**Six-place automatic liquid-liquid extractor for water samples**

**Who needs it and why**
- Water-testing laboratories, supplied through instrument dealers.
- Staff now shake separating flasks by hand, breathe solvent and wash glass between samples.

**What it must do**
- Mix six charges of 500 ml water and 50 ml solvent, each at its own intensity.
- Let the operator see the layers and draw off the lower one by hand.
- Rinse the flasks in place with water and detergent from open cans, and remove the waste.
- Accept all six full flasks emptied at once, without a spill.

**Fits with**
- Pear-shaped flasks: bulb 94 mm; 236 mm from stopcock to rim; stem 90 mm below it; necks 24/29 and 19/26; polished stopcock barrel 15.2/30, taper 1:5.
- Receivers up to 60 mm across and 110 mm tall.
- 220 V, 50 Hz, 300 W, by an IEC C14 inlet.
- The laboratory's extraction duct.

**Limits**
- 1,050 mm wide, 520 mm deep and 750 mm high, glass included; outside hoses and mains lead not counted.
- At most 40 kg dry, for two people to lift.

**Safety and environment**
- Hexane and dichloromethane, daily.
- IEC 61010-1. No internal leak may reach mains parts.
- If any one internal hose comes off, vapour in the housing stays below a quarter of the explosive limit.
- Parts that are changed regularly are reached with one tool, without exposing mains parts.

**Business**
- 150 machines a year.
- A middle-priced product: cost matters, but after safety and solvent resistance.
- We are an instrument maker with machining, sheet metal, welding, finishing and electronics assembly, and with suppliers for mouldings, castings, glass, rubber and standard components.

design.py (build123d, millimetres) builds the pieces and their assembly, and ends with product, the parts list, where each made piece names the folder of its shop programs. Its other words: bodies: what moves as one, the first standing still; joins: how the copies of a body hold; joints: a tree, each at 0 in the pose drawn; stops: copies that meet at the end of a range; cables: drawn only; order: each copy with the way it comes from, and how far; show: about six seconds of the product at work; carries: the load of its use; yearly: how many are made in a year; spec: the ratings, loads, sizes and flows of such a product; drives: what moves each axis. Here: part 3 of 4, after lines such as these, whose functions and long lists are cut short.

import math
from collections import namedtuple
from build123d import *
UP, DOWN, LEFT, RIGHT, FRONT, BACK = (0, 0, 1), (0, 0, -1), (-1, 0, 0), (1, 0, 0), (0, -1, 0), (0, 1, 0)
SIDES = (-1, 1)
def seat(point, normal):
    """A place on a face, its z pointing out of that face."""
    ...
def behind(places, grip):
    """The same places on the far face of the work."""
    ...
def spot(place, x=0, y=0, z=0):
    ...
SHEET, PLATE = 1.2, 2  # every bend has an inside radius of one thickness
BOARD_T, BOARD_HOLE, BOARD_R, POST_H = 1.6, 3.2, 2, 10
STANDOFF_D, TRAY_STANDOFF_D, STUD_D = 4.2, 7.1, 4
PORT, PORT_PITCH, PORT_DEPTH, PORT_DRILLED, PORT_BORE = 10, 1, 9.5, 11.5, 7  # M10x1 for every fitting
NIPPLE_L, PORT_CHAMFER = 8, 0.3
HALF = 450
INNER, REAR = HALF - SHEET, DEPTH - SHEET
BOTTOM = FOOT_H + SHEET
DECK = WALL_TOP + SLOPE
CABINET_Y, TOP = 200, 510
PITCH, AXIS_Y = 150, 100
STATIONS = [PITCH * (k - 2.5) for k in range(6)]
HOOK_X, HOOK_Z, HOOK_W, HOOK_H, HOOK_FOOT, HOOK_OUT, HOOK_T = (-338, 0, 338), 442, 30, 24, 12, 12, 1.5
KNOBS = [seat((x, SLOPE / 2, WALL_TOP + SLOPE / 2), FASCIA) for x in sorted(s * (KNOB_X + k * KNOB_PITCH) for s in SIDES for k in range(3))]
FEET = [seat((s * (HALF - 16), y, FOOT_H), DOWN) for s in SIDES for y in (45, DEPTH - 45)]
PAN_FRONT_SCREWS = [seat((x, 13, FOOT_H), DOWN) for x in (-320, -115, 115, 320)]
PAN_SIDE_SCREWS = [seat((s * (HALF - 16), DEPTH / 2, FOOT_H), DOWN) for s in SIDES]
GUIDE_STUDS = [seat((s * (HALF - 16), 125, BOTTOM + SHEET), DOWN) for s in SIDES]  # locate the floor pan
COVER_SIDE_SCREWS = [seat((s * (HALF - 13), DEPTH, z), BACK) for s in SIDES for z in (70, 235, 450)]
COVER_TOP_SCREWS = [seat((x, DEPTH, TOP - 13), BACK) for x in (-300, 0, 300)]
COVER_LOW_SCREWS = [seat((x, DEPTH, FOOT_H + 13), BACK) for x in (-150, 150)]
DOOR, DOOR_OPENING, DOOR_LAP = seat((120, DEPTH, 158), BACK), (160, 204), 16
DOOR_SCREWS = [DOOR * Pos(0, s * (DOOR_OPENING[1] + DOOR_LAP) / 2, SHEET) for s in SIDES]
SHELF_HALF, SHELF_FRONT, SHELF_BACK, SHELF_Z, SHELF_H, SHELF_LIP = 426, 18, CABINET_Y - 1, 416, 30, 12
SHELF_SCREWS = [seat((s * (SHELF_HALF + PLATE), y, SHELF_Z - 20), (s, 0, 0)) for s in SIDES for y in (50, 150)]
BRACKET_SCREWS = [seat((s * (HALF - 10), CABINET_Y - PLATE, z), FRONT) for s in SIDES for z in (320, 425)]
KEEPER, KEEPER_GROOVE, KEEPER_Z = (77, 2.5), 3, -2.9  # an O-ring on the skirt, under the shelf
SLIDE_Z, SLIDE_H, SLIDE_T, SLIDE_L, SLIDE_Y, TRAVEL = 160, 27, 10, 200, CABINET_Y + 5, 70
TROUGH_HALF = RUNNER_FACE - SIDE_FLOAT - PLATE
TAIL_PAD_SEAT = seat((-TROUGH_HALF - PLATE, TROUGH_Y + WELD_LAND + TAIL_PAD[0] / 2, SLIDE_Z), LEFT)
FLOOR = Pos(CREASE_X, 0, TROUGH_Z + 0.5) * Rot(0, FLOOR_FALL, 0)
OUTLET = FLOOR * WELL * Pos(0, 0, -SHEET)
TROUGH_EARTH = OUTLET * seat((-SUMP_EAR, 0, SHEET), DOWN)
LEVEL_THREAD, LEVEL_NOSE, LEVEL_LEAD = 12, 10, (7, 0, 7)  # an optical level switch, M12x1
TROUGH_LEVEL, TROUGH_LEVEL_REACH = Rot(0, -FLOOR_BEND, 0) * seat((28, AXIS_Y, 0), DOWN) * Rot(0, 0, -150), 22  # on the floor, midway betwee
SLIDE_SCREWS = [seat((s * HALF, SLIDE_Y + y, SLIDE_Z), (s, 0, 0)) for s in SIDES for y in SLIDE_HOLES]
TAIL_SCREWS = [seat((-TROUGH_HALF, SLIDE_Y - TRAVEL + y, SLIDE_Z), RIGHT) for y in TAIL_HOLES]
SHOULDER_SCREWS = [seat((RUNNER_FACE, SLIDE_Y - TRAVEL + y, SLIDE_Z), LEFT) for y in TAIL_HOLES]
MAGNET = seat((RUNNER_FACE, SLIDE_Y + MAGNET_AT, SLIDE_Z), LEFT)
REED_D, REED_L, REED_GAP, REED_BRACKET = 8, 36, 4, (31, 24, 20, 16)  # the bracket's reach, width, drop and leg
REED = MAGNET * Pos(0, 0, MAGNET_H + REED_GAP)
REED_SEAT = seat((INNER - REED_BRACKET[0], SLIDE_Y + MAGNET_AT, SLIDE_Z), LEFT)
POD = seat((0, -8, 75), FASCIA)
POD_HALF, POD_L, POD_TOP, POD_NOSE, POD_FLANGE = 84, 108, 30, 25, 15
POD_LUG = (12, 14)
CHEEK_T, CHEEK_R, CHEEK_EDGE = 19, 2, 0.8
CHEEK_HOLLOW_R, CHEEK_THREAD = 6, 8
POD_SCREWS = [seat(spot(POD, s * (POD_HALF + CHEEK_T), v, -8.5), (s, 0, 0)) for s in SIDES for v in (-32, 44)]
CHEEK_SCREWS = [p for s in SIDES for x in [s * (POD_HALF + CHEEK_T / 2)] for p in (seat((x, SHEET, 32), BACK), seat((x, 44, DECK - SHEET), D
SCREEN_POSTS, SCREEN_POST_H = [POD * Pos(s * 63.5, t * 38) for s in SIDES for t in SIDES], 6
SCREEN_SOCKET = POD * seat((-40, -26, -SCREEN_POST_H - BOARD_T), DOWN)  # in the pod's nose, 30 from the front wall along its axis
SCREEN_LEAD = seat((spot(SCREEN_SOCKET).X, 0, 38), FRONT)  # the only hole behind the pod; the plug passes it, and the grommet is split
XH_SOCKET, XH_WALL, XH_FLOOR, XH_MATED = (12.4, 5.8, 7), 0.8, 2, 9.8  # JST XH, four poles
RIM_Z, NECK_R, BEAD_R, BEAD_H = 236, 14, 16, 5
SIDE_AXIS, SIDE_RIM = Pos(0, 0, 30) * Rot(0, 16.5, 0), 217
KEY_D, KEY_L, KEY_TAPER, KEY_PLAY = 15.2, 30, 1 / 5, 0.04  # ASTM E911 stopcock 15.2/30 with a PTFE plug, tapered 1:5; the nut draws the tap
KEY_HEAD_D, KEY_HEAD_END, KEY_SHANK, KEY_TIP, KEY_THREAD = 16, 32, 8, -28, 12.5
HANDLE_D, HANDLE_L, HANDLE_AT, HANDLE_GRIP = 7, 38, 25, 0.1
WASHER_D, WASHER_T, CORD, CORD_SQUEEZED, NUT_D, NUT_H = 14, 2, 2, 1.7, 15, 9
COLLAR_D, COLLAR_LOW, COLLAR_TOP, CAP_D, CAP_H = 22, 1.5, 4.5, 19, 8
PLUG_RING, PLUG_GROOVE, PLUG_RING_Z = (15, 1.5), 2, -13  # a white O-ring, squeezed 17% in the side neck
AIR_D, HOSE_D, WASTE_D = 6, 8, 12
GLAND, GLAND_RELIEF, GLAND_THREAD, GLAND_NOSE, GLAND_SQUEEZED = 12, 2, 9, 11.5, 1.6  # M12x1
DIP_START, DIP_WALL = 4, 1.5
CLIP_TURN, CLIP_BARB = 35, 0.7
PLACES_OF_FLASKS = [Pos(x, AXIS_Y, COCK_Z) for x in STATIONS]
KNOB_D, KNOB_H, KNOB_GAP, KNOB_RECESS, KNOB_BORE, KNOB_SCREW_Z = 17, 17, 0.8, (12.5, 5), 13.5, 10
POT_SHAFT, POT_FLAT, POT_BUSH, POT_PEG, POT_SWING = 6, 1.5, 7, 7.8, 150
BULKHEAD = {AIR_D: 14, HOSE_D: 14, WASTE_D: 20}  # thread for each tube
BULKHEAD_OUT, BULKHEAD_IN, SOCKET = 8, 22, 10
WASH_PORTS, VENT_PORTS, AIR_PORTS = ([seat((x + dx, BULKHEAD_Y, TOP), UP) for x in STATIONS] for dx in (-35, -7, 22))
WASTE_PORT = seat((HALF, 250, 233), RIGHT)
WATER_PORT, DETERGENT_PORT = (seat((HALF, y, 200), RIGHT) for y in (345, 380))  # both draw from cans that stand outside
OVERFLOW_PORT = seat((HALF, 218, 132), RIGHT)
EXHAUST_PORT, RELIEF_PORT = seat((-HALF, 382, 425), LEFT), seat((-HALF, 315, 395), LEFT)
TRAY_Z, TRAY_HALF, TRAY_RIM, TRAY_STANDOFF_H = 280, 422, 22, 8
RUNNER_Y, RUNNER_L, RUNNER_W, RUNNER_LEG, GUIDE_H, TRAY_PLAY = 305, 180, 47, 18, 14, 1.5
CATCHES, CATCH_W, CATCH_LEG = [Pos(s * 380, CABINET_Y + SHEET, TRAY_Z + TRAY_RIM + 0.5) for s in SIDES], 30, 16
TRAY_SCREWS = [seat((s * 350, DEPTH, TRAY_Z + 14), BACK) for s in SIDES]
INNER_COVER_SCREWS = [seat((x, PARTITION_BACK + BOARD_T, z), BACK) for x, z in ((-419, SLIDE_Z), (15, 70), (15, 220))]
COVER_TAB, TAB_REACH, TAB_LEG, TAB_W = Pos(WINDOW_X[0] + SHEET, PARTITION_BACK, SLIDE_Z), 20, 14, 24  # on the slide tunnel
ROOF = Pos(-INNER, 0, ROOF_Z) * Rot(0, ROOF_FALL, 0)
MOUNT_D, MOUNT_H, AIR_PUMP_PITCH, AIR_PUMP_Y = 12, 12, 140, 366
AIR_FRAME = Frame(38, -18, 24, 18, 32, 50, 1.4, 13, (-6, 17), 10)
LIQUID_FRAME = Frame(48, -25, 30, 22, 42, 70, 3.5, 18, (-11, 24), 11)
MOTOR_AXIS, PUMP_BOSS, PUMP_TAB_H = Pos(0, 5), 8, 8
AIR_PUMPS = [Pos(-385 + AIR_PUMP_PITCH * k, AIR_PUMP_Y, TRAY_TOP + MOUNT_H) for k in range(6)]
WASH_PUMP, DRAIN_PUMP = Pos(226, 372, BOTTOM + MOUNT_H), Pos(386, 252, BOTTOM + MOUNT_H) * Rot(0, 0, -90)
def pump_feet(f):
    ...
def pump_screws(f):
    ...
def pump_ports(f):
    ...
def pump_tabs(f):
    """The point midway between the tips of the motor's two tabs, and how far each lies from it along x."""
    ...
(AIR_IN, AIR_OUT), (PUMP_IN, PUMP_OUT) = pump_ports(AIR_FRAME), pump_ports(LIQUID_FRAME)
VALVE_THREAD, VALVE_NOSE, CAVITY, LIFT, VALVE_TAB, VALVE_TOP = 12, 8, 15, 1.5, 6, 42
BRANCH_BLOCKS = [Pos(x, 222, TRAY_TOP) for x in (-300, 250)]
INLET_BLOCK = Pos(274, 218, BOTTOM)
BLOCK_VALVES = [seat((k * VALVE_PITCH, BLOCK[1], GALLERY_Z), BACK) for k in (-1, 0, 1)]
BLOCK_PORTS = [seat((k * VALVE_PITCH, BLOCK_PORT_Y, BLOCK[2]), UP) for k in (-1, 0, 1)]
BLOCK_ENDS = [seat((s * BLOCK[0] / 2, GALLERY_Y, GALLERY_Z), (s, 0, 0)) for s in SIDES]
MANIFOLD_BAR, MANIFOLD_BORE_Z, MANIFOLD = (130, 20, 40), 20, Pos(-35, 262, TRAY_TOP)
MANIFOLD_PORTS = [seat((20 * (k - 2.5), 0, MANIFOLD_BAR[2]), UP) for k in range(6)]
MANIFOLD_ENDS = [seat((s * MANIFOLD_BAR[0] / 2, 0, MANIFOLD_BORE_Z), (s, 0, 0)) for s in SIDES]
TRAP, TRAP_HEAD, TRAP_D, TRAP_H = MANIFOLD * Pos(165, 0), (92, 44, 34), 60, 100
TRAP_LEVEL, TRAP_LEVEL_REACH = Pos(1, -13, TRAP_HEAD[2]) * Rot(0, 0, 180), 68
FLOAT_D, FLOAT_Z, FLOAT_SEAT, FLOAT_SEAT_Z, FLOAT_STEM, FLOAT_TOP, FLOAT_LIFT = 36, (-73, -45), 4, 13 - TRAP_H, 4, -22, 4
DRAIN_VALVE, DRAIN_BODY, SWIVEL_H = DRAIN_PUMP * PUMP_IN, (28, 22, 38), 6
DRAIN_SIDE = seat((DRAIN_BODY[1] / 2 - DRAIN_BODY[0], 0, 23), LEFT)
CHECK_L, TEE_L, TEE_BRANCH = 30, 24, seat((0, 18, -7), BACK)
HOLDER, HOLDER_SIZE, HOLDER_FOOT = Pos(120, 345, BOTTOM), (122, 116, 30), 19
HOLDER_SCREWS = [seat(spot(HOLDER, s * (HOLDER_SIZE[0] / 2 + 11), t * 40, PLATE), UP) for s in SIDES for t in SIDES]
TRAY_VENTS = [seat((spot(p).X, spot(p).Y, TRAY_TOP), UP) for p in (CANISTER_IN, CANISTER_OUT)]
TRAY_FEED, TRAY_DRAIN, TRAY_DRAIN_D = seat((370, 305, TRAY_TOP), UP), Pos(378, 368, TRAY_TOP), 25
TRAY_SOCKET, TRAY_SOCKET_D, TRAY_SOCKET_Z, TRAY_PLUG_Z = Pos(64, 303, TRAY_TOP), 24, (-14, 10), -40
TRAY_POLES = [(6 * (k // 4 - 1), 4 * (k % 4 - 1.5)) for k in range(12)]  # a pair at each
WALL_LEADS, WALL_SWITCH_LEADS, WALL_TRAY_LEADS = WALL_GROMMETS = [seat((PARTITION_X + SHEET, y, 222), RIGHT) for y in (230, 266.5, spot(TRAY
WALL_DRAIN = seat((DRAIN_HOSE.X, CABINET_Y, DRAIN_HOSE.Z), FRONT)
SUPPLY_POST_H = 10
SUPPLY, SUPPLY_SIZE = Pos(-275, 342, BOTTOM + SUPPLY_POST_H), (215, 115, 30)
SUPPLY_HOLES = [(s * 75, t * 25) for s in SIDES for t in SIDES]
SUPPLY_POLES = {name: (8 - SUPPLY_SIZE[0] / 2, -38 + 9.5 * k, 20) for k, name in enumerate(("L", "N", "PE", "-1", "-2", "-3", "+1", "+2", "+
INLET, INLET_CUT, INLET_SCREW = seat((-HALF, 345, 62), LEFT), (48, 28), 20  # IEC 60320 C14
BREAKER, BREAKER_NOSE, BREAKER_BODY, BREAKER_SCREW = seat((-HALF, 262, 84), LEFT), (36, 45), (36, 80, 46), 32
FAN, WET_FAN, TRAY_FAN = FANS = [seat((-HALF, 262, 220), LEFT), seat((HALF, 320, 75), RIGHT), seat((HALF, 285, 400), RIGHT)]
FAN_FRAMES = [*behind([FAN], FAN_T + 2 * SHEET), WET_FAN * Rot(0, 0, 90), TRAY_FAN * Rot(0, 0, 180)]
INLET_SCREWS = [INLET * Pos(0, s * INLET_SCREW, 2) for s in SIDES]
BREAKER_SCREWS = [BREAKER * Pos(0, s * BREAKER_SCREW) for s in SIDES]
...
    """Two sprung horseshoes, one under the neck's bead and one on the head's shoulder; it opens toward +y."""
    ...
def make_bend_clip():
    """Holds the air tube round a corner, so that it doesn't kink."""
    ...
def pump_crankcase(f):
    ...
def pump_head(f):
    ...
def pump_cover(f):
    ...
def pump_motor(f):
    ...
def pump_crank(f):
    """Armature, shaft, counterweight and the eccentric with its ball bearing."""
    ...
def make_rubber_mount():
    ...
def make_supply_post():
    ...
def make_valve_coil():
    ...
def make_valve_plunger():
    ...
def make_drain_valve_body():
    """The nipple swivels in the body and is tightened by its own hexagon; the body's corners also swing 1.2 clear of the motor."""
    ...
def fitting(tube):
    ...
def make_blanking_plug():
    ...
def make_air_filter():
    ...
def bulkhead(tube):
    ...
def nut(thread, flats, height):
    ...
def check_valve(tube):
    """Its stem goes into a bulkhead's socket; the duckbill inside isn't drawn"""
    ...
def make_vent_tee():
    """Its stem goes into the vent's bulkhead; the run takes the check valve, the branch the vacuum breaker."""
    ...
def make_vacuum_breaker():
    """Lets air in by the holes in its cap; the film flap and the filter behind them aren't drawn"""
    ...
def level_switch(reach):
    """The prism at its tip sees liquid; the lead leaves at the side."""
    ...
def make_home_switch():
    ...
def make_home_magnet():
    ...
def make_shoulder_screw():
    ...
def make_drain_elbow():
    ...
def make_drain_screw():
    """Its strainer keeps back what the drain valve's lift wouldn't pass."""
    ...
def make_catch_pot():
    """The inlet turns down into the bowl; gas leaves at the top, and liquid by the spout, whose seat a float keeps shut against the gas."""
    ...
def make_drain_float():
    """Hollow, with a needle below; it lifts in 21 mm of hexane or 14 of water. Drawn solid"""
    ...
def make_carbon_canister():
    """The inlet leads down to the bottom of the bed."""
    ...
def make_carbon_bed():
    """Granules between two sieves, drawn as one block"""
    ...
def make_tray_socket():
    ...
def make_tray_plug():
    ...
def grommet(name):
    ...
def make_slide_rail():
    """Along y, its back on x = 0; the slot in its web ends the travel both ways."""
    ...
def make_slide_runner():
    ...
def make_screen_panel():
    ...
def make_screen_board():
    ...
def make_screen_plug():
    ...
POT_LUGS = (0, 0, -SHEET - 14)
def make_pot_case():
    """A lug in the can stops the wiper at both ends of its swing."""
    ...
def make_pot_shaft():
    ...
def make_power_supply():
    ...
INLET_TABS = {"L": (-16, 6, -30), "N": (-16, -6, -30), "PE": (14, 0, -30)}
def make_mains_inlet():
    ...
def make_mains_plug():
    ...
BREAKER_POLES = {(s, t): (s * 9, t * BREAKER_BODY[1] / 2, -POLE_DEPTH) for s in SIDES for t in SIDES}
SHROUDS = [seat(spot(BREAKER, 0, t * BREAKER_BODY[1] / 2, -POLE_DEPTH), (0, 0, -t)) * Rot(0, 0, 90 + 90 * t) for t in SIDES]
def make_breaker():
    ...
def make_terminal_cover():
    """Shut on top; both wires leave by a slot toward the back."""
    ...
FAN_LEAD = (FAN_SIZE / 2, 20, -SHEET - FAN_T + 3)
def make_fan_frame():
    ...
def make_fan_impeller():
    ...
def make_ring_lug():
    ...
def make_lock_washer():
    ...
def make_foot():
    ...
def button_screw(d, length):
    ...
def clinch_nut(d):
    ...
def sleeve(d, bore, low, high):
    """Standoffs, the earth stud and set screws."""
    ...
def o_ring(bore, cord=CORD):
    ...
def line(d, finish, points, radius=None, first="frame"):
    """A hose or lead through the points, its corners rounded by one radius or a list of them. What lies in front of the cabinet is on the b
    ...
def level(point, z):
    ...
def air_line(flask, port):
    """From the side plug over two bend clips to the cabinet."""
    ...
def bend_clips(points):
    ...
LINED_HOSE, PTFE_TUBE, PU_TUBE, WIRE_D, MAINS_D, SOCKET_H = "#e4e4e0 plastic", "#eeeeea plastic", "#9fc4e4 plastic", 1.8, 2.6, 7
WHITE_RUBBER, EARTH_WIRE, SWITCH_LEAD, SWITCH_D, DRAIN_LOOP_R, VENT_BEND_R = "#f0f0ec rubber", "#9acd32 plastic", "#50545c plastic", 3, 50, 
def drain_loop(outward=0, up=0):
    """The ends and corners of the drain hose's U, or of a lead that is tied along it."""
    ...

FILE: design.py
def pair(start, start_gap, via, end, end_gap, lead_in, d=WIRE_D):
    """A red and a black wire from a board's socket to two tabs; lead_in is the last straight."""
    out = []
    for s, finish in ((-1, "red plastic"), (1, "black plastic")):
        a, b, aside = start + Vector(s * start_gap, 0, 0), end + Vector(end_gap) * s, Vector(s, s, s) * (0.45 * d)
        way = [Vector(v) + aside for v in via]
        out.append(line(d, finish, [a, level(a, way[0].Z if way else end.Z + lead_in[2] + aside.Z), *way, b + Vector(lead_in) + Vector(0, 0, aside.Z * (lead_in[2] > 0)), b]))
    return out


def knob_wires(start, end, pitch):
    """Three wires side by side, from a potentiometer along the floor to its regulator."""
    out, floor, near, far = [], BOTTOM + 4, 95, 175
    skew = math.tan(math.atan2(start.X - end.X, far - near) / 2)
    for k, finish in zip((-1, 0, 1), ("orange plastic", "yellow plastic", "grey plastic")):
        a, b, ahead = start + Vector(k * pitch, 0, 0), end + Vector(k * pitch, 0, 0), k * pitch * skew
        out.append(line(WIRE_D, finish, [a, (a.X, a.Y + a.Z - floor, floor), (a.X, near + ahead, floor), (b.X, far + ahead, floor), (b.X, b.Y - 26, floor), (b.X, b.Y - 26, 52), level(b, 52), b]))
    return out


def socket(board, at):
    return spot(board, *at, BOARD_T + SOCKET_H)


def in_grommet(place, k):
    return spot(place * Rot(0, 0, 360 / 7 * k), 8)


def through_partition(hole):
    """Up to a grommet on the dry side, and a little way out of it on the wet side."""
    return [hole - Vector(24, 0, 45), hole - Vector(24, 0, 0), hole + Vector(14, 0, 0)]


def motor_tabs(pump, frame):
    middle, half = pump_tabs(frame)
    return spot(pump * middle), spot(pump, half) - spot(pump)


def tray_leads():
    """Each pair runs from its board through the partition and a drip loop to the tray's plug, and on from the socket."""
    out, pin = [], 1.25
    starts = [socket(r, MOTOR_SOCKET) for r in REGULATORS] + [socket(CONTROLLER, at) for at in VALVE_SOCKETS[:6]]
    valves = [b * v for b in BRANCH_BLOCKS for v in BLOCK_VALVES]
    for k, (start, pole) in enumerate(zip(starts, [TRAY_POLES[n] for n in (3, 2, 1, 6, 10, 11, 0, 4, 5, 7, 9, 8)])):
        hole, below, above = spot(WALL_TRAY_LEADS, pole[1], -pole[0]), spot(TRAY_SOCKET, *pole, TRAY_PLUG_Z), spot(TRAY_SOCKET, *pole, TRAY_SOCKET_Z[1])
        rise, wall, drip = through_partition(hole)
        dip = 186 - pole[0]
        out += pair(start, MOTOR_SOCKET_PITCH / 2 if k < 6 else pin, [level(rise, 95 + 5 * k), wall, drip, level(drip, dip) + Vector(4, 0, 0)], below, (pin, 0, 0), (0, 0, dip - below.Z))
        if k < 6:
            tab, gap = motor_tabs(AIR_PUMPS[k], AIR_FRAME)
            beside = tab.X + (-30 if k == 3 else 30)
            out += pair(above, pin, [(beside, above.Y, (342, 337, 332, 327, 332, 337)[k]), (beside, tab.Y, tab.Z + 16)], tab, gap, (0, 0, 16))
        else:
            tab = spot(valves[k - 6], z=VALVE_TOP)
            out += pair(above, pin, [(tab.X, tab.Y + 14, (326, 321, 316, 316, 321, 326)[k - 6])], tab, (VALVE_TAB, 0, 0), (0, 14, 0))
    return out


def wet_leads():
    """From the controller through the partition and a drip loop to the inlet valves, the drain valve and the liquid pumps."""
    out = []
    wet = [(VALVE_SOCKETS[6 + k], spot(INLET_BLOCK * v, z=VALVE_TOP), (VALVE_TAB, 0, 0)) for k, v in enumerate(BLOCK_VALVES)]
    wet += [(VALVE_SOCKETS[9], spot(DRAIN_VALVE, z=DRAIN_BODY[2] + VALVE_TOP), (0, VALVE_TAB, 0))]
    wet += [(s, *motor_tabs(p, LIQUID_FRAME)) for s, p in zip(LIQUID_SOCKETS, (WASH_PUMP, DRAIN_PUMP))]
    for k, (at, tab, gap) in enumerate(wet):
        hole, start, pin = in_grommet(WALL_LEADS, (4, 5, 6, 3, 0, 2)[k]), socket(CONTROLLER, at), 1.25 if k < 4 else 1.98
        via = [*through_partition(hole), hole + Vector(30, -12, -40), hole + Vector(175, -12, -40)]
        if k < 3:
            drop = Vector(tab.X, tab.Y + 14, tab.Z)
            out += pair(start, pin, [*via, (216 + 6 * k, 280, 80), level(drop, 60)], tab, gap, (0, 14, 0))
        else:
            onward = {3: [(322, via[-1].Y, via[-1].Z), (322, tab.Y + 4, tab.Z + 24)], 4: [], 5: [(tab.X, via[-1].Y, via[-1].Z)]}[k]
            out += pair(start, pin, via + onward, tab, gap, (0, 0, 24))
    return out


def along_front(k, low, off=24):
    """Up from low, off from the partition; through its middle grommet and a drip loop, and along the cabinet's front past the catch pot."""
    hole = in_grommet(WALL_SWITCH_LEADS, k)
    aside, knee = hole - spot(WALL_SWITCH_LEADS), hole - Vector(off, 0, 0)
    lane = Vector(0, 216, 208) + aside
    return [level(knee, low), knee, hole + Vector(14, 0, 0), Vector(62, 258, 190) + aside, lane + Vector(88, 0, 0), lane + Vector(300, 0, 0)]


def fan_leads():
    out, pin = [], 1.25
    ends, wet, tray = [spot(frame, *FAN_LEAD) for frame in FAN_FRAMES], along_front(6, 84, 34), along_front(2, 76, 42)
    ways = [[(-30, 401, 70), (-395, 401, 70), (-395, 401, 190), (-410, 370, ends[0].Z)],
            [*wet, (410, wet[-1].Y, wet[-1].Z), level(ends[1], wet[-1].Z)],
            [*tray, (430, 208, tray[-1].Z), (430, 208, ends[2].Z - 25)]]
    for at, frame, via, end in zip(FAN_SOCKETS, FAN_FRAMES, ways, ends):
        out += pair(socket(CONTROLLER, at), pin, via, end, (pin, 0, 0), tuple(spot(frame, 25) - spot(frame)))
    return out


def switch_leads():
    """The home switch and both level switches; the trough's lead and its earth wire are tied along the drain hose."""
    a, via, b = socket(CONTROLLER, HOME_SOCKET), along_front(4, 62), spot(REED, z=REED_L)
    out = pair(a, 1.25, [*via, (b.X - 14, via[-1].Y + 6, via[-1].Z - 6), (b.X - 14, b.Y, b.Z + 28)], b, (0, 1.25, 0), (-14, 0, 0))
    a, via, b = spot(FLOOR * TROUGH_LEVEL, *LEVEL_LEAD), along_front(0, 70), socket(CONTROLLER, TROUGH_LEVEL_SOCKET)
    start, *loop, end = drain_loop(-3.4, 7.4)
    points = [a, start + Vector(0, 12, 0), *loop, end + Vector(-14, -14, 20), (end.X - 44, via[-1].Y, via[-1].Z), *via[-2::-1], level(b, via[0].Z), b]
    out.append(line(SWITCH_D, SWITCH_LEAD, points, [None, DRAIN_LOOP_R - 3.4, DRAIN_LOOP_R - 14] + [None] * len(points), "trough"))
    a, b = lug_end("trough"), lug_end("drain")
    start, *loop, end = drain_loop(3.4, 7.4)
    points = [a, start + Vector(0, 12, 0.6), *loop, Vector(b.X - 14, b.Y, end.Z + 4), b - Vector(14, 0, 0), b]
    out.append(line(MAINS_D, EARTH_WIRE, points, [None, DRAIN_LOOP_R + 3.4, DRAIN_LOOP_R - 12, None, None], "trough"))
    a, hole, b = socket(CONTROLLER, TRAP_LEVEL_SOCKET), spot(WALL_TRAY_LEADS, 9.6), spot(TRAY_SOCKET, 0, 9.6, TRAY_PLUG_Z)
    rise, wall, drip = through_partition(hole)
    out.append(line(SWITCH_D, SWITCH_LEAD, [a, level(a, 165), level(rise, 185), wall, drip, level(drip, 186), level(b, 186), b]))
    a, b = spot(TRAY_SOCKET, 0, -9.6, TRAY_SOCKET_Z[1]), spot(TRAP * TRAP_LEVEL, *LEVEL_LEAD)
    out.append(line(SWITCH_D, SWITCH_LEAD, [a, level(a, 308), (a.X + 12, b.Y, b.Z), b]))
    return out


def lug_end(name):
    return spot(LUGS[name], LUG_REACH, 0, 2)

def leads():
    out, pin = tray_leads() + wet_leads() + fan_leads() + switch_leads(), 1.25
    for k, (regulator, knob) in enumerate(zip(REGULATORS, KNOBS)):
        out += pair(socket(CONTROLLER, PUMP_SOCKETS[k]), pin, [], socket(regulator, FEED_SOCKET), (pin, 0, 0), (0, 0, 28 + 5 * k))
        out += knob_wires(spot(knob, *POT_LUGS), socket(regulator, POT_SOCKET), 2 * pin)
    a, hole, b = spot(SCREEN_SOCKET, z=XH_MATED), spot(SCREEN_LEAD), socket(CONTROLLER, LINK_SOCKET)
    out.append(line(4, "grey plastic", [a, (a.X, a.Y + a.Z - hole.Z, hole.Z), hole + Vector(0, 20, 0), (b.X, 195, 30), (b.X, 195, 62), level(b, 62), b]))
    for pole, s, finish in (("L", 1, "brown plastic"), ("N", -1, "blue plastic")):
        a, top, bottom, b = spot(INLET, *INLET_TABS[pole]), spot(BREAKER, *BREAKER_POLES[s, -1]), spot(BREAKER, *BREAKER_POLES[s, 1]), spot(SUPPLY, *SUPPLY_POLES[pole])
        knee, low, high = a + Vector(19 - 3 * s, 0, 0), bottom.Z - 11 + 2 * s, top.Z + 11 - 2 * s
        out.append(line(MAINS_D, finish, [a, knee, level(knee, low), (bottom.X, 298, low), level(bottom, low), bottom]))  # fed from below: the upper poles are dead when it has tripped
        out.append(line(MAINS_D, finish, [top, level(top, high), (top.X, b.Y, high), level(b, high), b]))
    from_inlet, to_pan, to_cover, on_pan, to_supply, on_cover = map(lug_end, ("inlet", "to pan", "to cover", "pan", "supply", "cover"))
    a, b = spot(INLET, *INLET_TABS["PE"]), spot(SUPPLY, *SUPPLY_POLES["PE"])
    for points in ([a, a + Vector(16, 0, 0), (a.X + 16, a.Y - 10, from_inlet.Z), from_inlet - Vector(0, 21, 0), from_inlet],
                   [to_pan, level(to_pan, 50), level(on_pan + Vector(0, 13, 0), 50), on_pan + Vector(0, 13, 0), on_pan],
                   [to_supply, (to_supply.X, b.Y + 14, to_supply.Z), (to_supply.X, b.Y + 14, 60), level(b, 60), b],
                   [to_cover, to_cover + Vector(0, 25, 0), level(to_cover + Vector(0, 25, 0), 150), level(on_cover, 150), on_cover]):
        out.append(line(MAINS_D, EARTH_WIRE, points))
    for pole, s, finish in (("+1", 1, "red plastic"), ("-3", -1, "black plastic")):
        a, b = spot(SUPPLY, *SUPPLY_POLES[pole]), spot(CONTROLLER, POWER_SOCKET[0], POWER_SOCKET[1] + s * 2.54, BOARD_T + 12)
        out.append(line(3.4, finish, [a, level(a, 66), level(b, 66), b]))
    a = spot(INLET, 11.5, 0, 42)
    out.append(line(7, WHITE_RUBBER, [a, a - Vector(50, 0, 0), (-HALF - 165, 290, 20), (-HALF - 165, 200, 3.5), (-HALF - 160, 120, 3.5)]))
    return out


# ---------------------------------------------------------------- copies, in the order in which they are fitted

PLACES, LUGS, JOINS, ORDER = {}, {}, [], []
BODIES, JOINTS, STOPS, DRIVES = {"frame": []}, [], [], []


def copy_at(piece, place):
    PLACES.setdefault(piece, []).append(place)
    return f"{piece}-{len(PLACES[piece])}"


def z_of(place):
    return [round(v, 4) for v in spot(place, z=1) - spot(place)]


def step(names, way, travel, then=()):
    """then: the moves that lead on from there to the outside."""
    return {"put": names, "path": [[v * travel for v in way], *map(list, then)]} if then else {"put": names, "from": list(way), "travel": travel}


def put(steps, piece, places, way=None, travel=15, join=None, then=()):
    """Fits copies of a piece, each along its own z unless a way is given; join is (copies, kind)."""
    places = places if isinstance(places, list) else [places]
    names, moves = [copy_at(piece, p) for p in places], {}
    for name, place in zip(names, places):
        moves.setdefault(tuple(way or z_of(place)), []).append(name)
    steps += [step(some, side, travel, then) for side, some in moves.items()]
    if join:
        JOINS.extend([name, other, join[1]] for name, other in zip(names, join[0] * (len(names) // len(join[0]))))
    return names


def unit(steps, parts, way, travel, then=()):
    """Fits the parts of one bought unit together."""
    names = [copy_at(piece, place) for piece, place in parts]
    steps.append(step(names, way, travel, then))
    return names


def group(steps, name, inner, way, travel, then=()):
    steps += [{"group": name, "steps": inner}, step(["@" + name], way, travel, then)]


def clinch(steps, d, screws, grip, sheet, then=()):
    return put(steps, f"Clinch nut M{d}", behind(screws, grip), travel=5, join=(sheet, "press"), then=then)


def joint(name, kind, copies, place, way=None, **more):
    BODIES[name] = copies
    JOINTS.append({"name": name, "type": kind, "on": "frame", "moves": name, "at": list(spot(place)), "axis": list(way or z_of(place)), **more})


def pump(steps, name, place, head, frame, torque, rpm):
    """The mounts are turned into the pump by hand, with threadlocker, before it is set down."""
    inner, kind = [], head + " pump "
    parts = unit(inner, [(kind + "crankcase", place), (kind + "head", place), (kind + "cover", place), (kind + "motor", place), (kind + "crank", place * MOTOR_AXIS)], UP, 20)
    put(inner, "Rubber mount", [place * Pos(*foot, -MOUNT_H) for foot in pump_feet(frame)], DOWN)
    group(steps, name, inner, UP, 20)
    joint(name, "hinge", parts[4:], place * MOTOR_AXIS)
    DRIVES.append({"joint": name, "by": parts[3:], "rated": torque, "peak": 3 * torque, "speed": 6 * rpm})


def valve(steps, name, place):
    parts = unit(steps, [("Valve coil", place), ("Valve plunger", place)], z_of(place), 25)
    joint(name, "slide", parts[1:], place, range=[0, LIFT])
    STOPS.append({"joint": name, "at": LIFT, "between": parts[::-1]})
    DRIVES.append({"joint": name, "by": parts, "rated": 6, "peak": 9, "speed": 50})


def valve_block(steps, piece, place, names):
    """The block is filled before it is screwed down."""
    inner = []
    put(inner, piece, place)
    for name, cavity in zip(names, BLOCK_VALVES):
        valve(inner, name, place * cavity)
    group(steps, names[0] + " block", inner, UP, 20)


def earth_stud(steps, place, sheet):
    return put(steps, "Earth stud", place, [-v for v in z_of(place)], 20, (sheet, "press"))


def earth_lugs(steps, place, *stacks):
    """On a bare patch; each stack of lugs (name: turn) has a toothed washer and a nut of its own."""
    names, z = [], SHEET
    for stack in stacks:
        for name, turn in stack.items():
            LUGS[name] = place * Pos(0, 0, z) * Rot(0, 0, turn)
            names += put(steps, "Ring lug", LUGS[name])
            z += LUG_T
        names += put(steps, "Lock washer", place * Pos(0, 0, z)) + put(steps, "Nut M4", place * Pos(0, 0, z + LOCK_T))
        z += LOCK_T + EARTH_NUT_H
    return names


def earth(steps, place, sheet, *stacks):
    earth_stud(steps, place, sheet)
    earth_lugs(steps, place, *stacks)


HOME = Location()

# The housing is TIG welded at its corners and ground flush; carrier, hooks, catches and runners are spot welded. The seams of drip roof and slide tunnel are tight.
# The stainless deck is welded in with a stainless filler, and masked when the rest is coated.
deck = put(ORDER, "Deck", HOME)
clinch(ORDER, 4, PAN_FRONT_SCREWS, 2 * SHEET, deck)
carrier = put(ORDER, "Pad carrier", Pos(0, AXIS_Y, DECK - SHEET), DOWN, 80, (deck, "weld"))
cabinet = put(ORDER, "Cabinet", HOME, UP, 30, (deck, "weld"))
put(ORDER, "Shelf hook", [Pos(x, CABINET_Y, HOOK_Z) for x in HOOK_X], FRONT, join=(cabinet, "weld"))
put(ORDER, "Tray catch", CATCHES, BACK, join=(cabinet, "weld"))
roof = put(ORDER, "Drip roof", ROOF, BACK, 220, (cabinet, "weld"))
partition = put(ORDER, "Partition", HOME, BACK, 220, (cabinet, "weld"))
JOINS += [[partition[0], roof[0], "weld"], ["Left side-1", roof[0], "weld"]]
clinch(ORDER, 4, INNER_COVER_SCREWS[1:], BOARD_T + SHEET, partition)
clinch(ORDER, 4, BRACKET_SCREWS, PLATE + SHEET, cabinet)
clinch(ORDER, 4, COVER_TOP_SCREWS, 2 * SHEET, cabinet)
for s, piece in zip(SIDES, ("Left side", "Right side")):
    steps = []
    side = put(steps, piece, HOME)
    put(steps, "Tray runner", Pos(s * INNER, RUNNER_Y, TRAY_Z) * Rot(0, 0, 90 - 90 * s), (-s, 0, 0), join=(side, "weld"))
    put(steps, "Guide stud", on_side(GUIDE_STUDS, s), UP, join=(side, "press"))
    clinch(steps, 4, on_side(PAN_SIDE_SCREWS + COVER_SIDE_SCREWS, s), 2 * SHEET, side)
    clinch(steps, 6, on_side(FEET, s), 2 * SHEET, side)
    if s < 0:
        clinch(steps, 3, INLET_SCREWS, 2 + SHEET, side)
        tunnel = put(steps, "Slide tunnel", HOME, RIGHT, 40, (side, "weld"))
        JOINS.append([tunnel[0], cabinet[0], "weld"])
        tab = put(steps, "Cover tab", COVER_TAB, RIGHT, join=(tunnel, "weld"))
        clinch(steps, 4, INNER_COVER_SCREWS[:1], BOARD_T + SHEET, tab)
    else:
        put(steps, "Reed bracket", Pos(INNER, spot(REED).Y, SLIDE_Z), LEFT, 40, (side, "weld"))
    JOINS += [[side[0], deck[0], "weld"], [side[0], cabinet[0], "weld"]]
    group(ORDER, piece.lower(), steps, (s, 0, 0), 60)

# Fittings on the coated housing; the screws of fan, knobs and slides go in with threadlocker.
for piece, tube, ports, check in (("Bulkhead 6", AIR_D, AIR_PORTS, "Check valve"), ("Wash bulkhead", HOSE_D, WASH_PORTS, "Wash check valve"), ("Bulkhead 8", HOSE_D, [WATER_PORT, DETERGENT_PORT], "Inlet check valve"),
                                  ("Vent bulkhead", HOSE_D, [RELIEF_PORT], "Relief valve"), ("Vent bulkhead", HOSE_D, [OVERFLOW_PORT], None), ("Bulkhead 12", WASTE_D, [WASTE_PORT, EXHAUST_PORT], None),
                                  ("Vent bulkhead", HOSE_D, VENT_PORTS, "Vent tee")):
    bulkheads = put(ORDER, piece, ports, travel=30)
    put(ORDER, f"Bulkhead nut M{BULKHEAD[tube]}", behind(ports, SHEET), travel=45)
    if check:
        stems = put(ORDER, check, [p * Pos(0, 0, -BULKHEAD_IN) for p in ports], [-v for v in z_of(ports[0])], join=(bulkheads, "press"))
put(ORDER, "Vent check valve", [tee * Pos(0, 0, -TEE_L) for tee in PLACES["Vent tee"]], DOWN, join=(stems, "press"))
put(ORDER, "Vacuum breaker", [tee * TEE_BRANCH for tee in PLACES["Vent tee"]], join=(stems, "press"), then=[(0, 0, -30), (0, 160, 0)])
put(ORDER, "Drain grommet", WALL_DRAIN, join=(cabinet, "snap"))
put(ORDER, "Screen grommet", SCREEN_LEAD, join=(deck, "snap"))
put(ORDER, "Lead grommet", WALL_GROMMETS, join=(partition, "snap"))
earth(ORDER, HOUSING_EARTH, ["Left side-1"], {"inlet": 180}, {"to pan": -90})  # IEC 61010-1: the supply's earth goes on first, under its own nut
put(ORDER, "Mains inlet", INLET, travel=40)
put(ORDER, "Screw M3x6", INLET_SCREWS)
unit(ORDER, [("Breaker", BREAKER), *[("Terminal cover", p) for p in SHROUDS]], RIGHT, 50, [(0, 220, 0)])
put(ORDER, "Screw M3x8", BREAKER_SCREWS)
FAN_NAMES = ("fan", "wet bay fan", "tray fan")
for name, opening, place in zip(FAN_NAMES, FANS, FAN_FRAMES):
    fan = unit(ORDER, [("Fan frame", place), ("Fan impeller", place)], [-v for v in z_of(opening)], 30, [(0, 220, 0)])
    joint(name, "hinge", fan[1:], place)
    DRIVES.append({"joint": name, "by": fan, "rated": 0.002, "peak": 0.004, "speed": 18000})
put(ORDER, "Screw M4x10", FAN_SCREWS)
put(ORDER, "Home switch", REED, travel=20)
put(ORDER, "Nut M8x1", REED_SEAT, travel=30)
put(ORDER, "Nut M8x1", behind([REED_SEAT], SHEET), travel=13)
for k, place in enumerate(KNOBS):
    pot = unit(ORDER, [("Pot case", place), ("Pot shaft", place)], [-v for v in z_of(place)], 25)
    put(ORDER, "Pot nut", place, travel=20)
    steps, foot = [], place * Pos(0, 0, KNOB_GAP)
    knob = put(steps, "Knob", foot)
    knob += put(steps, "Knob rim", foot, [-v for v in z_of(place)], join=(knob, "press"))
    group(ORDER, f"knob {k + 1}", steps, z_of(place), 20)
    knob += put(ORDER, "Set screw", foot * KNOB_SCREW * Pos(0, 0, POT_FLAT + 6 - KNOB_D / 2))
    joint(f"knob {k + 1}", "hinge", pot[1:] + knob, place, range=[-POT_SWING, POT_SWING], holds_by=pot)
    STOPS += [{"joint": f"knob {k + 1}", "at": s * POT_SWING, "between": pot[::-1]} for s in SIDES]

# Screen pod
steps = []
shell = put(steps, "Pod shell", POD)
put(steps, "Pod lug", POD * seat((0, POD_L / 2, -POD_LUG[1] / 2), BACK), join=(shell, "weld"))
put(steps, "Standoff M3x6", behind(SCREEN_POSTS, 0), z_of(POD), join=(shell, "press"))
put(steps, "Bezel", POD, join=(shell, "weld"))  # spot welded; solvent would creep under glue
inward = [-v for v in z_of(POD)]
clinch(steps, 3, POD_SCREWS, CHEEK_T + SHEET, shell, [[40 * v for v in inward]])
unit(steps, [("Screen panel", POD), ("Screen board", POD)], inward, 9, [(0, 5.5, 5.5), [40 * v for v in inward]])
put(steps, "Screw M3x6", behind(SCREEN_POSTS, SCREEN_POST_H + BOARD_T))
put(steps, "Screen plug", SCREEN_SOCKET, join=(["Screen board-1"], "press"))
for s, piece in zip(SIDES, ("Left cheek", "Pod cheek")):
    put(steps, piece, Pos(s * (POD_HALF + CHEEK_T / 2), 0, 0), (s, 0, 0))
put(steps, "Screw M3x25", POD_SCREWS, travel=30)
group(ORDER, "pod", steps, z_of(POD), 50)
put(ORDER, "Screw M3x8", CHEEK_SCREWS)

# Trough, TIG welded, on its slides
runners = []
for s in SIDES:
    place = Pos(s * INNER, SLIDE_Y, SLIDE_Z) * Rot(0, 90 - 90 * s, 0)
    steps = ORDER if s < 0 else []
    slide = unit(steps, [("Slide rail", place), ("Slide runner", place)], FRONT, SLIDE_L + 20)
    runners += slide[1:]
    if s > 0:
        runners += put(steps, "Home magnet", MAGNET)
        group(ORDER, "right slide", steps, FRONT, SLIDE_L + 20)
    STOPS += [{"joint": "trough", "at": at, "between": slide[::-1]} for at in (0, TRAVEL)]
put(ORDER, "Screw M4x6", SLIDE_SCREWS)
steps = []
floor = put(steps, "Trough floor", FLOOR)
inner = []
sump = put(inner, "Sump plate", OUTLET)
trough = floor + sump + earth_stud(inner, TROUGH_EARTH, sump)
group(steps, "sump", inner, DOWN, 15)
JOINS.append([sump[0], floor[0], "weld"])
walls = put(steps, "Trough", HOME, FRONT, join=(floor, "weld")) + put(steps, "Trough back", HOME, BACK, join=(floor, "weld"))
for s in SIDES:
    trough += put(steps, "Trough end", Pos(s * (TROUGH_HALF + PLATE / 2), 0, 0), (s, 0, 0), join=(floor, "weld"))
    JOINS += [[trough[-1], wall, "weld"] for wall in walls]
trough += put(steps, "Tail pad", TAIL_PAD_SEAT, join=(["Trough end-1"], "weld"))
trough += walls + put(steps, "Drain elbow", OUTLET, DOWN) + put(steps, "Drain screw", OUTLET * Pos(0, 0, SHEET), travel=100)
trough += put(steps, "Trough level switch", FLOOR * TROUGH_LEVEL, travel=30) + put(steps, "Nut M12x1", behind([FLOOR * TROUGH_LEVEL], SHEET), travel=100)
trough += earth_lugs(steps, TROUGH_EARTH, {"trough": -45})
group(ORDER, "trough", steps, FRONT, 150)
trough += put(ORDER, "Screw M4x8", TAIL_SCREWS) + put(ORDER, "Shoulder screw", SHOULDER_SCREWS)
joint("trough", "slide", trough + runners, Pos(0, SLIDE_Y, SLIDE_Z), BACK, range=[0, TRAVEL], holds_by=slide)
put(ORDER, "Deck pad", [Pos(x, AXIS_Y, DECK - SHEET) for x in STATIONS], travel=12, join=(carrier, "glue"))  # the glue also seals the rim of each hole

# Floor pan: electrics on posts to the left of the partition, liquids to the right. The housing is lowered over it and finds it by the guide studs.
steps = []
pan = put(steps, "Floor pan", HOME)
clinch(steps, 4, COVER_LOW_SCREWS, 2 * SHEET, pan)
clinch(steps, 4, HOLDER_SCREWS, PLATE + SHEET, pan)
put(steps, "Standoff M3x10", POSTS, DOWN, join=(pan, "press"))
earth(steps, PAN_EARTH, pan, {"pan": 90, "supply": -90})
earth(steps, DRAIN_EARTH, pan, {"drain": 180, "to cover": 90})
put(steps, "Controller", CONTROLLER)
put(steps, "Regulator", REGULATORS)
put(steps, "Screw M3x6", [p * Pos(0, 0, POST_H + BOARD_T) for p in POSTS])
inner = []
put(inner, "Power supply", SUPPLY)
put(inner, "Supply post", [SUPPLY * Pos(*hole, -SUPPLY_POST_H) for hole in SUPPLY_HOLES], DOWN)
group(steps, "supply", inner, UP, 20)
put(steps, "Jar holder", HOLDER)
put(steps, "Screw M4x6", HOLDER_SCREWS)
valve_block(steps, "Inlet block", INLET_BLOCK, ("purge valve", "detergent valve", "water valve"))
put(steps, "Screw M4x10", PAN_BLOCK_SCREWS)
put(steps, "Fitting 8", [INLET_BLOCK * p for p in (BLOCK_ENDS[0], *BLOCK_PORTS[1:])])
put(steps, "Air filter", INLET_BLOCK * BLOCK_PORTS[0])
put(steps, "Blanking plug", INLET_BLOCK * BLOCK_ENDS[1])
pump(steps, "wash pump", WASH_PUMP, "Liquid", LIQUID_FRAME, 0.075, 3000)
pump(steps, "drain pump", DRAIN_PUMP, "Liquid", LIQUID_FRAME, 0.075, 3000)
put(steps, "Screw M4x6", PAN_MOUNT_SCREWS)
put(steps, "Fitting 8", [WASH_PUMP * PUMP_IN, WASH_PUMP * PUMP_OUT])
put(steps, "Drain valve body", DRAIN_VALVE)
valve(steps, "drain valve", DRAIN_VALVE * Pos(0, 0, DRAIN_BODY[2]))
put(steps, "Fitting 12", [DRAIN_VALVE * DRAIN_SIDE, DRAIN_PUMP * PUMP_OUT])
group(ORDER, "floor", steps, DOWN, 170)
put(ORDER, "Screw M4x6", PAN_FRONT_SCREWS + PAN_SIDE_SCREWS)
put(ORDER, "Foot", FEET)

# Pump tray: it slides in between the risers of its runners and under the catches, and is screwed to the back cover
steps = []
tray = put(steps, "Pump tray", HOME)
put(steps, "Standoff M4x8", [p * Pos(0, 0, -SHEET - TRAY_STANDOFF_H) for p in TRAY_SCREWS], FRONT, join=(tray, "press"))
put(steps, "Vent grommet", TRAY_VENTS, join=(tray, "snap"))
put(steps, "Hose grommet", TRAY_FEED, join=(tray, "snap"))
tray_socket = put(steps, "Tray socket", TRAY_SOCKET, travel=20)
put(steps, "Socket nut", behind([TRAY_SOCKET], PLATE))
for k, place in enumerate(BRANCH_BLOCKS):
    valve_block(steps, "Valve block", place, [f"wash valve {3 * k + n}" for n in (1, 2, 3)])
pot = unit(steps, [("Catch pot", TRAP), ("Drain float", TRAP)], UP, TRAP_H + 10)
joint("drain float", "slide", pot[1:], TRAP * Pos(0, 0, FLOAT_TOP), range=[0, FLOAT_LIFT], holds_by="load")
STOPS += [{"joint": "drain float", "at": at, "between": pot[::-1]} for at in (0, FLOAT_LIFT)]
put(steps, "Pot level switch", TRAP * TRAP_LEVEL, travel=TRAP_LEVEL_REACH + 5)
inner = []
put(inner, "Vent manifold", MANIFOLD)
put(inner, "Fitting 12", MANIFOLD * MANIFOLD_ENDS[1])
group(steps, "manifold", inner, LEFT, SOCKET + 5, [(0, 0, 50)])  # it slides its short, straight hose into the catch pot before it is screwed down
put(steps, "Screw M4x10", TRAY_BLOCK_SCREWS)
put(steps, "Fitting 8", [b * p for b in BRANCH_BLOCKS for p in BLOCK_PORTS + BLOCK_ENDS[1:]] + [BRANCH_BLOCKS[1] * BLOCK_ENDS[0]])
put(steps, "Vent fitting", [MANIFOLD * p for p in MANIFOLD_PORTS + MANIFOLD_ENDS[:1]])
put(steps, "Blanking plug", BRANCH_BLOCKS[0] * BLOCK_ENDS[0])
for k, place in enumerate(AIR_PUMPS):
    pump(steps, f"air pump {k + 1}", place, "Air", AIR_FRAME, 0.012, 4000)
put(steps, "Screw M4x6", TRAY_MOUNT_SCREWS)
put(steps, "Air filter", [p * AIR_IN for p in AIR_PUMPS])
put(steps, "Fitting 6", [p * AIR_OUT for p in AIR_PUMPS])
group(ORDER, "tray", steps, BACK, 220)
put(ORDER, "Tray plug", TRAY_SOCKET, DOWN, join=(tray_socket, "press"), then=[(0, 130, 0)])

# Shelf
put(ORDER, "Left bracket", HOME, FRONT)
put(ORDER, "Right bracket", HOME, FRONT)
put(ORDER, "Screw M4x6", BRACKET_SCREWS)
steps = []
shelf = put(steps, "Shelf", HOME)
clinch(steps, 4, SHELF_SCREWS, PLATE + SHEET, shelf)
group(ORDER, "shelf", steps, FRONT, 200)
put(ORDER, "Screw M4x6", SHELF_SCREWS)
rings = put(ORDER, "Seat ring", [Pos(x, AXIS_Y, SHELF_Z) for x in STATIONS], join=(shelf, "rests"))
put(ORDER, "Keeper ring", [Pos(x, AXIS_Y, SHELF_Z + KEEPER_Z) for x in STATIONS], DOWN, 40, (rings, "snap"))

# Stations
for k, place in enumerate(PLACES_OF_FLASKS):
    steps, key, neck, side_neck = [], place * COCK_AXIS * Rot(0, 0, 90), place * Pos(0, 0, RIM_Z), place * SIDE_AXIS
    nut_face = -KEY_L / 2 - WASHER_T - CORD_SQUEEZED
    flask = put(steps, "Flask", place)
    cock = put(steps, "Stopcock plug", key, travel=50)
    cock += put(steps, "Stopcock handle", key * seat((0, 0, HANDLE_AT), RIGHT), travel=40, join=(cock, "press"))
    washer = put(steps, "Stopcock washer", key * Pos(0, 0, -KEY_L / 2 - WASHER_T), LEFT)
    cock += washer + put(steps, "O-ring", key * Pos(0, 0, nut_face + CORD_SQUEEZED / 2), LEFT) + put(steps, "Stopcock nut", behind([key], -nut_face))
    joint(f"stopcock {k + 1}", "hinge", cock, key, holds_by=[washer[0], flask[0]])
    group(ORDER, f"flask {k + 1}", steps, UP, 220)
    JOINS.append([flask[0], rings[k], "rests"])
    steps = []
    plug = put(steps, "Side plug", side_neck * Pos(0, 0, SIDE_RIM))
    put(steps, "Plug ring", side_neck * Pos(0, 0, SIDE_RIM + PLUG_RING_Z), [-v for v in z_of(side_neck)], 20, (plug, "snap"))
    put(steps, "Dip tube", side_neck * Pos(0, 0, DIP_START), [-v for v in z_of(side_neck)], 40)
    collar = side_neck * Pos(0, 0, SIDE_RIM + COLLAR_TOP)
    put(steps, "Gland ring", collar * Pos(0, 0, -GLAND_NOSE - GLAND_SQUEEZED / 2), travel=20)
    put(steps, "Gland cap", collar, travel=20)
    group(ORDER, f"dip tube {k + 1}", steps, z_of(side_neck), 225)
    JOINS.append([plug[0], flask[0], "rests"])
    head = put(ORDER, "Head", neck, travel=60, join=(flask, "rests"))
    turn = Rot(0, 0, CLIP_TURN)
    clip = put(ORDER, "Joint clip", neck * turn, list(spot(turn, y=-1)), 45, (flask, "snap"))
    JOINS.append([clip[0], head[0], "snap"])
    for bend in bend_clips(air_line(place, AIR_PORTS[k])):
        put(ORDER, "Bend clip", bend)

# Back
put(ORDER, "Inner cover", HOME, BACK, 30)
put(ORDER, "Screw M4x6", INNER_COVER_SCREWS)
steps = []
cover = put(steps, "Back cover", HOME)
clinch(steps, 4, DOOR_SCREWS, 2 * SHEET, cover)
earth(steps, COVER_EARTH, cover, {"cover": 90})
group(ORDER, "back", steps, BACK, 30)
put(ORDER, "Screw M4x6", COVER_SIDE_SCREWS + COVER_TOP_SCREWS + COVER_LOW_SCREWS + TRAY_SCREWS)
canister = unit(ORDER, [("Carbon canister", HOLDER), ("Carbon bed", HOLDER)], UP, 42, [(0, 130, 0)])
JOINS.append([canister[0], pan[0], "rests"])
put(ORDER, "Service door", DOOR)
put(ORDER, "Screw M4x6", DOOR_SCREWS)
put(ORDER, "Mains plug", INLET, travel=25, join=(["Mains inlet-1"], "press"))


def copies(piece, shape):
    return [place * shape for place in PLACES[piece]]


if __name__ == "__main__":
    assembly = Compound(children=[
        *copies("Deck", make_deck()),  # Deck
        *copies("Clinch nut M4", clinch_nut(4)),  # Clinch nut M4
        *copies("Pad carrier", make_pad_carrier()),  # Pad carrier
        *copies("Cabinet", make_cabinet()),  # Cabinet
        *copies("Shelf hook", make_shelf_hook()),  # Shelf hook
        *copies("Tray catch", make_tray_catch()),  # Tray catch
        *copies("Drip roof", make_drip_roof()),  # Drip roof
        *copies("Left side", make_left_side()),  # Left side
        *copies("Tray runner", make_tray_runner()),  # Tray runner
        *copies("Guide stud", sleeve(STUD_D, 0, 0, 8)),  # Guide stud
        *copies("Clinch nut M6", clinch_nut(6)),  # Clinch nut M6
        *copies("Clinch nut M3", clinch_nut(3)),  # Clinch nut M3
        *copies("Right side", make_right_side()),  # Right side
        *copies("Slide tunnel", make_slide_tunnel()),  # Slide tunnel
        *copies("Reed bracket", make_reed_bracket()),  # Reed bracket
        *copies("Bulkhead 6", bulkhead(AIR_D)),  # Bulkhead 6
        *copies("Bulkhead nut M14", nut(14, 17, 4)),  # Bulkhead nut M14
        *copies("Check valve", check_valve(AIR_D)),  # Check valve
        *copies("Bulkhead 8", bulkhead(HOSE_D)),  # Bulkhead 8
        *copies("Inlet check valve", check_valve(HOSE_D)),  # Inlet check valve
        *copies("Vent bulkhead", bulkhead(HOSE_D)),  # Vent bulkhead
        *copies("Vent check valve", check_valve(HOSE_D)),  # Vent check valve
        *copies("Vent tee", make_vent_tee()),  # Vent tee
        *copies("Vacuum breaker", make_vacuum_breaker()),  # Vacuum breaker
        *copies("Wash bulkhead", bulkhead(HOSE_D)),  # Wash bulkhead
        *copies("Wash check valve", check_valve(HOSE_D)),  # Wash check valve
        *copies("Relief valve", check_valve(HOSE_D)),  # Relief valve
        *copies("Bulkhead 12", bulkhead(WASTE_D)),  # Bulkhead 12
        *copies("Bulkhead nut M20", nut(20, 24, 4)),  # Bulkhead nut M20
        *copies("Drain grommet", grommet("Drain grommet")),  # Drain grommet
        *copies("Screen grommet", grommet("Screen grommet")),  # Screen grommet
        *copies("Mains inlet", make_mains_inlet()),  # Mains inlet
        *copies("Screw M3x8", button_screw(3, 8)),  # Screw M3x8
        *copies("Breaker", make_breaker()),  # Breaker
        *copies("Terminal cover", make_terminal_cover()),  # Terminal cover
        *copies("Home switch", make_home_switch()),  # Home switch
        *copies("Nut M8x1", nut(REED_D, 13, 4)),  # Nut M8x1
        *copies("Fan frame", make_fan_frame()),  # Fan frame
        *copies("Fan impeller", make_fan_impeller()),  # Fan impeller
        *copies("Screw M4x10", button_screw(4, 10)),  # Screw M4x10

        *copies("Pot case", make_pot_case()),  # Pot case
        *copies("Pot shaft", make_pot_shaft()),  # Pot shaft
        *copies("Pot nut", nut(POT_BUSH, 10, 2)),  # Pot nut
        *copies("Knob", make_knob()),  # Knob
        *copies("Knob rim", make_knob_rim()),  # Knob rim
        *copies("Set screw", sleeve(3, 0, -6, 0)),  # Set screw
        *copies("Pod shell", make_pod_shell()),  # Pod shell
        *copies("Pod lug", make_pod_lug()),  # Pod lug
        *copies("Standoff M3x6", sleeve(STANDOFF_D, 3, 0, SCREEN_POST_H)),  # Standoff M3x6
        *copies("Screen panel", make_screen_panel()),  # Screen panel
        *copies("Screen board", make_screen_board()),  # Screen board
        *copies("Screen plug", make_screen_plug()),  # Screen plug
        *copies("Screw M3x6", button_screw(3, 6)),  # Screw M3x6
        *copies("Bezel", make_bezel()),  # Bezel
        *copies("Pod cheek", make_pod_cheek()),  # Pod cheek
        *copies("Left cheek", make_left_cheek()),  # Left cheek
        *copies("Screw M3x25", button_screw(3, 25)),  # Screw M3x25
        *copies("Slide rail", make_slide_rail()),  # Slide rail
        *copies("Slide runner", make_slide_runner()),  # Slide runner
        *copies("Home magnet", make_home_magnet()),  # Home magnet
        *copies("Screw M4x8", button_screw(4, 8)),  # Screw M4x8
        *copies("Shoulder screw", make_shoulder_screw()),  # Shoulder screw
        *copies("Screw M4x6", button_screw(4, 6)),  # Screw M4x6
        *copies("Trough", make_trough()),  # Trough
        *copies("Trough back", make_trough_back()),  # Trough back
        *copies("Trough end", make_trough_end()),  # Trough end
        *copies("Trough floor", make_trough_floor()),  # Trough floor
        *copies("Sump plate", make_sump_plate()),  # Sump plate
        *copies("Tail pad", make_tail_pad()),  # Tail pad
        *copies("Trough level switch", level_switch(TROUGH_LEVEL_REACH)),  # Trough level switch
        *copies("Nut M12x1", nut(LEVEL_THREAD, 18, 6)),  # Nut M12x1
        *copies("Drain elbow", make_drain_elbow()),  # Drain elbow
        *copies("Drain screw", make_drain_screw()),  # Drain screw
        *copies("Deck pad", make_deck_pad()),  # Deck pad
        *copies("Floor pan", make_floor_pan()),  # Floor pan
        *copies("Standoff M3x10", sleeve(STANDOFF_D, 3, 0, POST_H)),  # Standoff M3x10
        *copies("Earth stud", sleeve(STUD_D, 0, 0, EARTH_STUD_L)),  # Earth stud
        *copies("Ring lug", make_ring_lug()),  # Ring lug
        *copies("Lock washer", make_lock_washer()),  # Lock washer
        *copies("Nut M4", nut(4, 7, EARTH_NUT_H)),  # Nut M4
        *copies("Controller", make_controller()),  # Controller
        *copies("Regulator", make_regulator()),  # Regulator
        *copies("Power supply", make_power_supply()),  # Power supply
        *copies("Supply post", make_supply_post()),  # Supply post
        *copies("Partition", make_partition()),  # Partition
        *copies("Lead grommet", grommet("Lead grommet")),  # Lead grommet
        *copies("Vent grommet", grommet("Vent grommet")),  # Vent grommet
        *copies("Hose grommet", grommet("Hose grommet")),  # Hose grommet
        *copies("Jar holder", make_jar_holder()),  # Jar holder
        *copies("Carbon canister", make_carbon_canister()),  # Carbon canister
        *copies("Carbon bed", make_carbon_bed()),  # Carbon bed
        *copies("Valve block", make_valve_block()),  # Valve block
        *copies("Inlet block", make_inlet_block()),  # Inlet block
        *copies("Valve coil", make_valve_coil()),  # Valve coil
        *copies("Valve plunger", make_valve_plunger()),  # Valve plunger
        *copies("Fitting 8", fitting(HOSE_D)),  # Fitting 8
        *copies("Air filter", make_air_filter()),  # Air filter
        *copies("Blanking plug", make_blanking_plug()),  # Blanking plug
        *copies("Rubber mount", make_rubber_mount()),  # Rubber mount
        *copies("Liquid pump crankcase", pump_crankcase(LIQUID_FRAME)),  # Liquid pump crankcase
        *copies("Liquid pump head", pump_head(LIQUID_FRAME)),  # Liquid pump head
        *copies("Liquid pump cover", pump_cover(LIQUID_FRAME)),  # Liquid pump cover
        *copies("Liquid pump motor", pump_motor(LIQUID_FRAME)),  # Liquid pump motor
        *copies("Liquid pump crank", pump_crank(LIQUID_FRAME)),  # Liquid pump crank
        *copies("Drain valve body", make_drain_valve_body()),  # Drain valve body
        *copies("Fitting 12", fitting(WASTE_D)),  # Fitting 12
        *copies("Foot", make_foot()),  # Foot
        *copies("Pump tray", make_pump_tray()),  # Pump tray
        *copies("Vent manifold", make_vent_manifold()),  # Vent manifold
        *copies("Vent fitting", fitting(HOSE_D)),  # Vent fitting
        *copies("Catch pot", make_catch_pot()),  # Catch pot
        *copies("Drain float", make_drain_float()),  # Drain float
        *copies("Pot level switch", level_switch(TRAP_LEVEL_REACH)),  # Pot level switch
        *copies("Standoff M4x8", sleeve(TRAY_STANDOFF_D, 4, 0, TRAY_STANDOFF_H)),  # Standoff M4x8
        *copies("Tray socket", make_tray_socket()),  # Tray socket
        *copies("Socket nut", nut(TRAY_SOCKET_D, TRAY_SOCKET_D + 4, 4)),  # Socket nut
        *copies("Tray plug", make_tray_plug()),  # Tray plug
        *copies("Air pump crankcase", pump_crankcase(AIR_FRAME)),  # Air pump crankcase
        *copies("Air pump head", pump_head(AIR_FRAME)),  # Air pump head
        *copies("Air pump cover", pump_cover(AIR_FRAME)),  # Air pump cover
        *copies("Air pump motor", pump_motor(AIR_FRAME)),  # Air pump motor
        *copies("Air pump crank", pump_crank(AIR_FRAME)),  # Air pump crank
        *copies("Fitting 6", fitting(AIR_D)),  # Fitting 6
        *copies("Left bracket", make_left_bracket()),  # Left bracket
        *copies("Right bracket", make_right_bracket()),  # Right bracket
        *copies("Shelf", make_shelf()),  # Shelf
        *copies("Seat ring", make_seat_ring()),  # Seat ring
        *copies("Keeper ring", o_ring(*KEEPER)),  # Keeper ring
        *copies("Flask", make_flask()),  # Flask
        *copies("Stopcock plug", make_stopcock_plug()),  # Stopcock plug
        *copies("Stopcock handle", make_stopcock_handle()),  # Stopcock handle
        *copies("Stopcock washer", make_stopcock_washer()),  # Stopcock washer
        *copies("O-ring", o_ring(KEY_SHANK)),  # O-ring
        *copies("Stopcock nut", make_stopcock_nut()),  # Stopcock nut
        *copies("Side plug", make_side_plug()),  # Side plug
        *copies("Plug ring", o_ring(*PLUG_RING)),  # Plug ring
        *copies("Dip tube", make_dip_tube()),  # Dip tube
        *copies("Gland ring", o_ring(AIR_D)),  # Gland ring
        *copies("Gland cap", make_gland_cap()),  # Gland cap
        *copies("Head", make_head()),  # Head
        *copies("Joint clip", make_joint_clip()),  # Joint clip
        *copies("Bend clip", make_bend_clip()),  # Bend clip
        *copies("Cover tab", make_cover_tab()),  # Cover tab
        *copies("Inner cover", make_inner_cover()),  # Inner cover
        *copies("Back cover", make_back_cover()),  # Back cover
        *copies("Service door", make_service_door()),  # Service door
        *copies("Mains plug", make_mains_plug()),  # Mains plug
    ])


def made(name, material, finish, **more):
    return {name: {"folder": name.lower().replace(" ", "_"), "material": material, "finish": finish, **more}}


def thread(male, d, pitch, place, start, end):
    return {"male": male, "d": d, "pitch": pitch, "from": list(spot(place, z=start)), "to": list(spot(place, z=end))}


def bought(name, what, finish, material, grams, *threads):
    return {name: {"bought": what, "finish": finish, "material": material, "grams": grams, **({"threads": list(threads)} if threads else {})}}


def tapped(holes):
    return [thread(False, d, pitch, place, 0, -depth) for place, _, _, d, depth, pitch in holes if d]


def pump_parts(kind, what, f, grams):
    case, head, cover, motor, crank = grams
    return {**bought(f"{kind} pump crankcase", what, "black plastic", "PA6-GF30", case, *[thread(False, 4, 0.7, Pos(*foot), 0, 7) for foot in pump_feet(f)], *[thread(False, 3, 0.5, p, 0, -9) for p in pump_screws(f)]),
            **bought(f"{kind} pump head", what, "#e8b020 plastic", "PPS-GF40", head, *[thread(False, PORT, PORT_PITCH, p, 0, -PORT_DEPTH) for p in pump_ports(f)]),
            **bought(f"{kind} pump cover", what, "black plastic", "PA6-GF30", cover, *[thread(True, 3, 0.5, p, 0, -7) for p in pump_screws(f)]),
            **bought(f"{kind} pump motor", what, "zinc steel", "steel DC01", motor),
            **bought(f"{kind} pump crank", what, "copper", "steel C45", crank)}


def union(name, tube, material):
    size = BULKHEAD[tube]
    return bought(name, f"{material} push-in bulkhead union M{size}x1 for {tube} mm tube", "white plastic", material, size // (3 if material == "PP" else 2), thread(True, size, 1, HOME, 0, -BULKHEAD_IN))


def push_in(name, tube, material):
    return bought(name, f"{material} push-in fitting M10x1 for {tube} mm tube, with face seal", "white plastic", material, tube // (2 if material == "PP" else 1), NIPPLE)


WHITE, BLACK, PTFE_WHITE, STEEL, ALUMINIUM = "#e6e6e8 paint", "black paint", "#f4f3ee plastic", "steel DC01", "aluminium 5052-H32"
NIPPLE = thread(True, PORT, PORT_PITCH, HOME, 0, -NIPPLE_L)
VALVE, SLIDE, SCREEN = "cartridge solenoid valve 2/2 normally closed, 24 V 4 W, spring return, FFKM tip, with seal", "telescopic ball slide 27 x 200, stainless, 70 travel, with a detent at each end", "5 inch serial touch screen 800 x 480, 24 V 3 W"
CANISTER = "stainless canister 100 x 180 with 600 g of activated carbon, two 12 mm sockets"
POT, FAN_UNIT = "potentiometer 20k, 300 deg, flatted 6 mm shaft, locating peg", "fan 80 x 25 with brushless motor, 24 V 2 W, 60 m3/h"
SEPARATOR, LEAKAGE_BREAKER = "PTFE liquid separator 190 ml with float drain, two 12 mm sockets, an 8 mm drain and an M12x1 port", "two-pole leakage breaker 230 V 6 A 30 mA, panel mounted, with two terminal covers"

product = {
    "name": "Six-place automatic liquid-liquid extractor",
    "yearly": 150,
    "pieces": {
        **{k: v for name in ("Cabinet", "Left side", "Right side", "Shelf hook", "Tray runner", "Tray catch", "Reed bracket", "Drip roof", "Partition", "Floor pan") for k, v in made(name, STEEL, WHITE).items()},
        # Bare, as dichloromethane drips here and would strip a coat
        **{k: v for name in ("Deck", "Pad carrier", "Shelf", "Pod shell", "Pod lug", "Bezel", "Trough", "Trough back", "Trough end", "Tail pad") for k, v in made(name, "stainless steel 304", "stainless steel").items()},
        **made("Left bracket", STEEL, BLACK), **made("Right bracket", STEEL, BLACK), **made("Inner cover", "FR4", "#c9cf9f plastic"),
        **made("Back cover", ALUMINIUM, WHITE), **made("Service door", ALUMINIUM, WHITE), **made("Pump tray", ALUMINIUM, "aluminium"), **made("Jar holder", ALUMINIUM, "aluminium"),
        **made("Cover tab", "stainless steel 304", WHITE), **made("Slide tunnel", "stainless steel 304", WHITE),  # powder doesn't reach far into the tunnel
        **made("Trough floor", "stainless steel 304", "stainless steel"), **made("Sump plate", "stainless steel 304", "stainless steel"),
        **made("Deck pad", "rubber FKM", "#1c1f28 rubber"),
        **{k: v for name in ("Pod cheek", "Left cheek") for k, v in made(name, "acetal (POM)", "#2c2d32 plastic", threads=[thread(False, 3, 0.5, p, 0, -CHEEK_THREAD) for p in cheek_holes()[1]]).items()},
        **made("Seat ring", "acetal (POM)", "black plastic"),
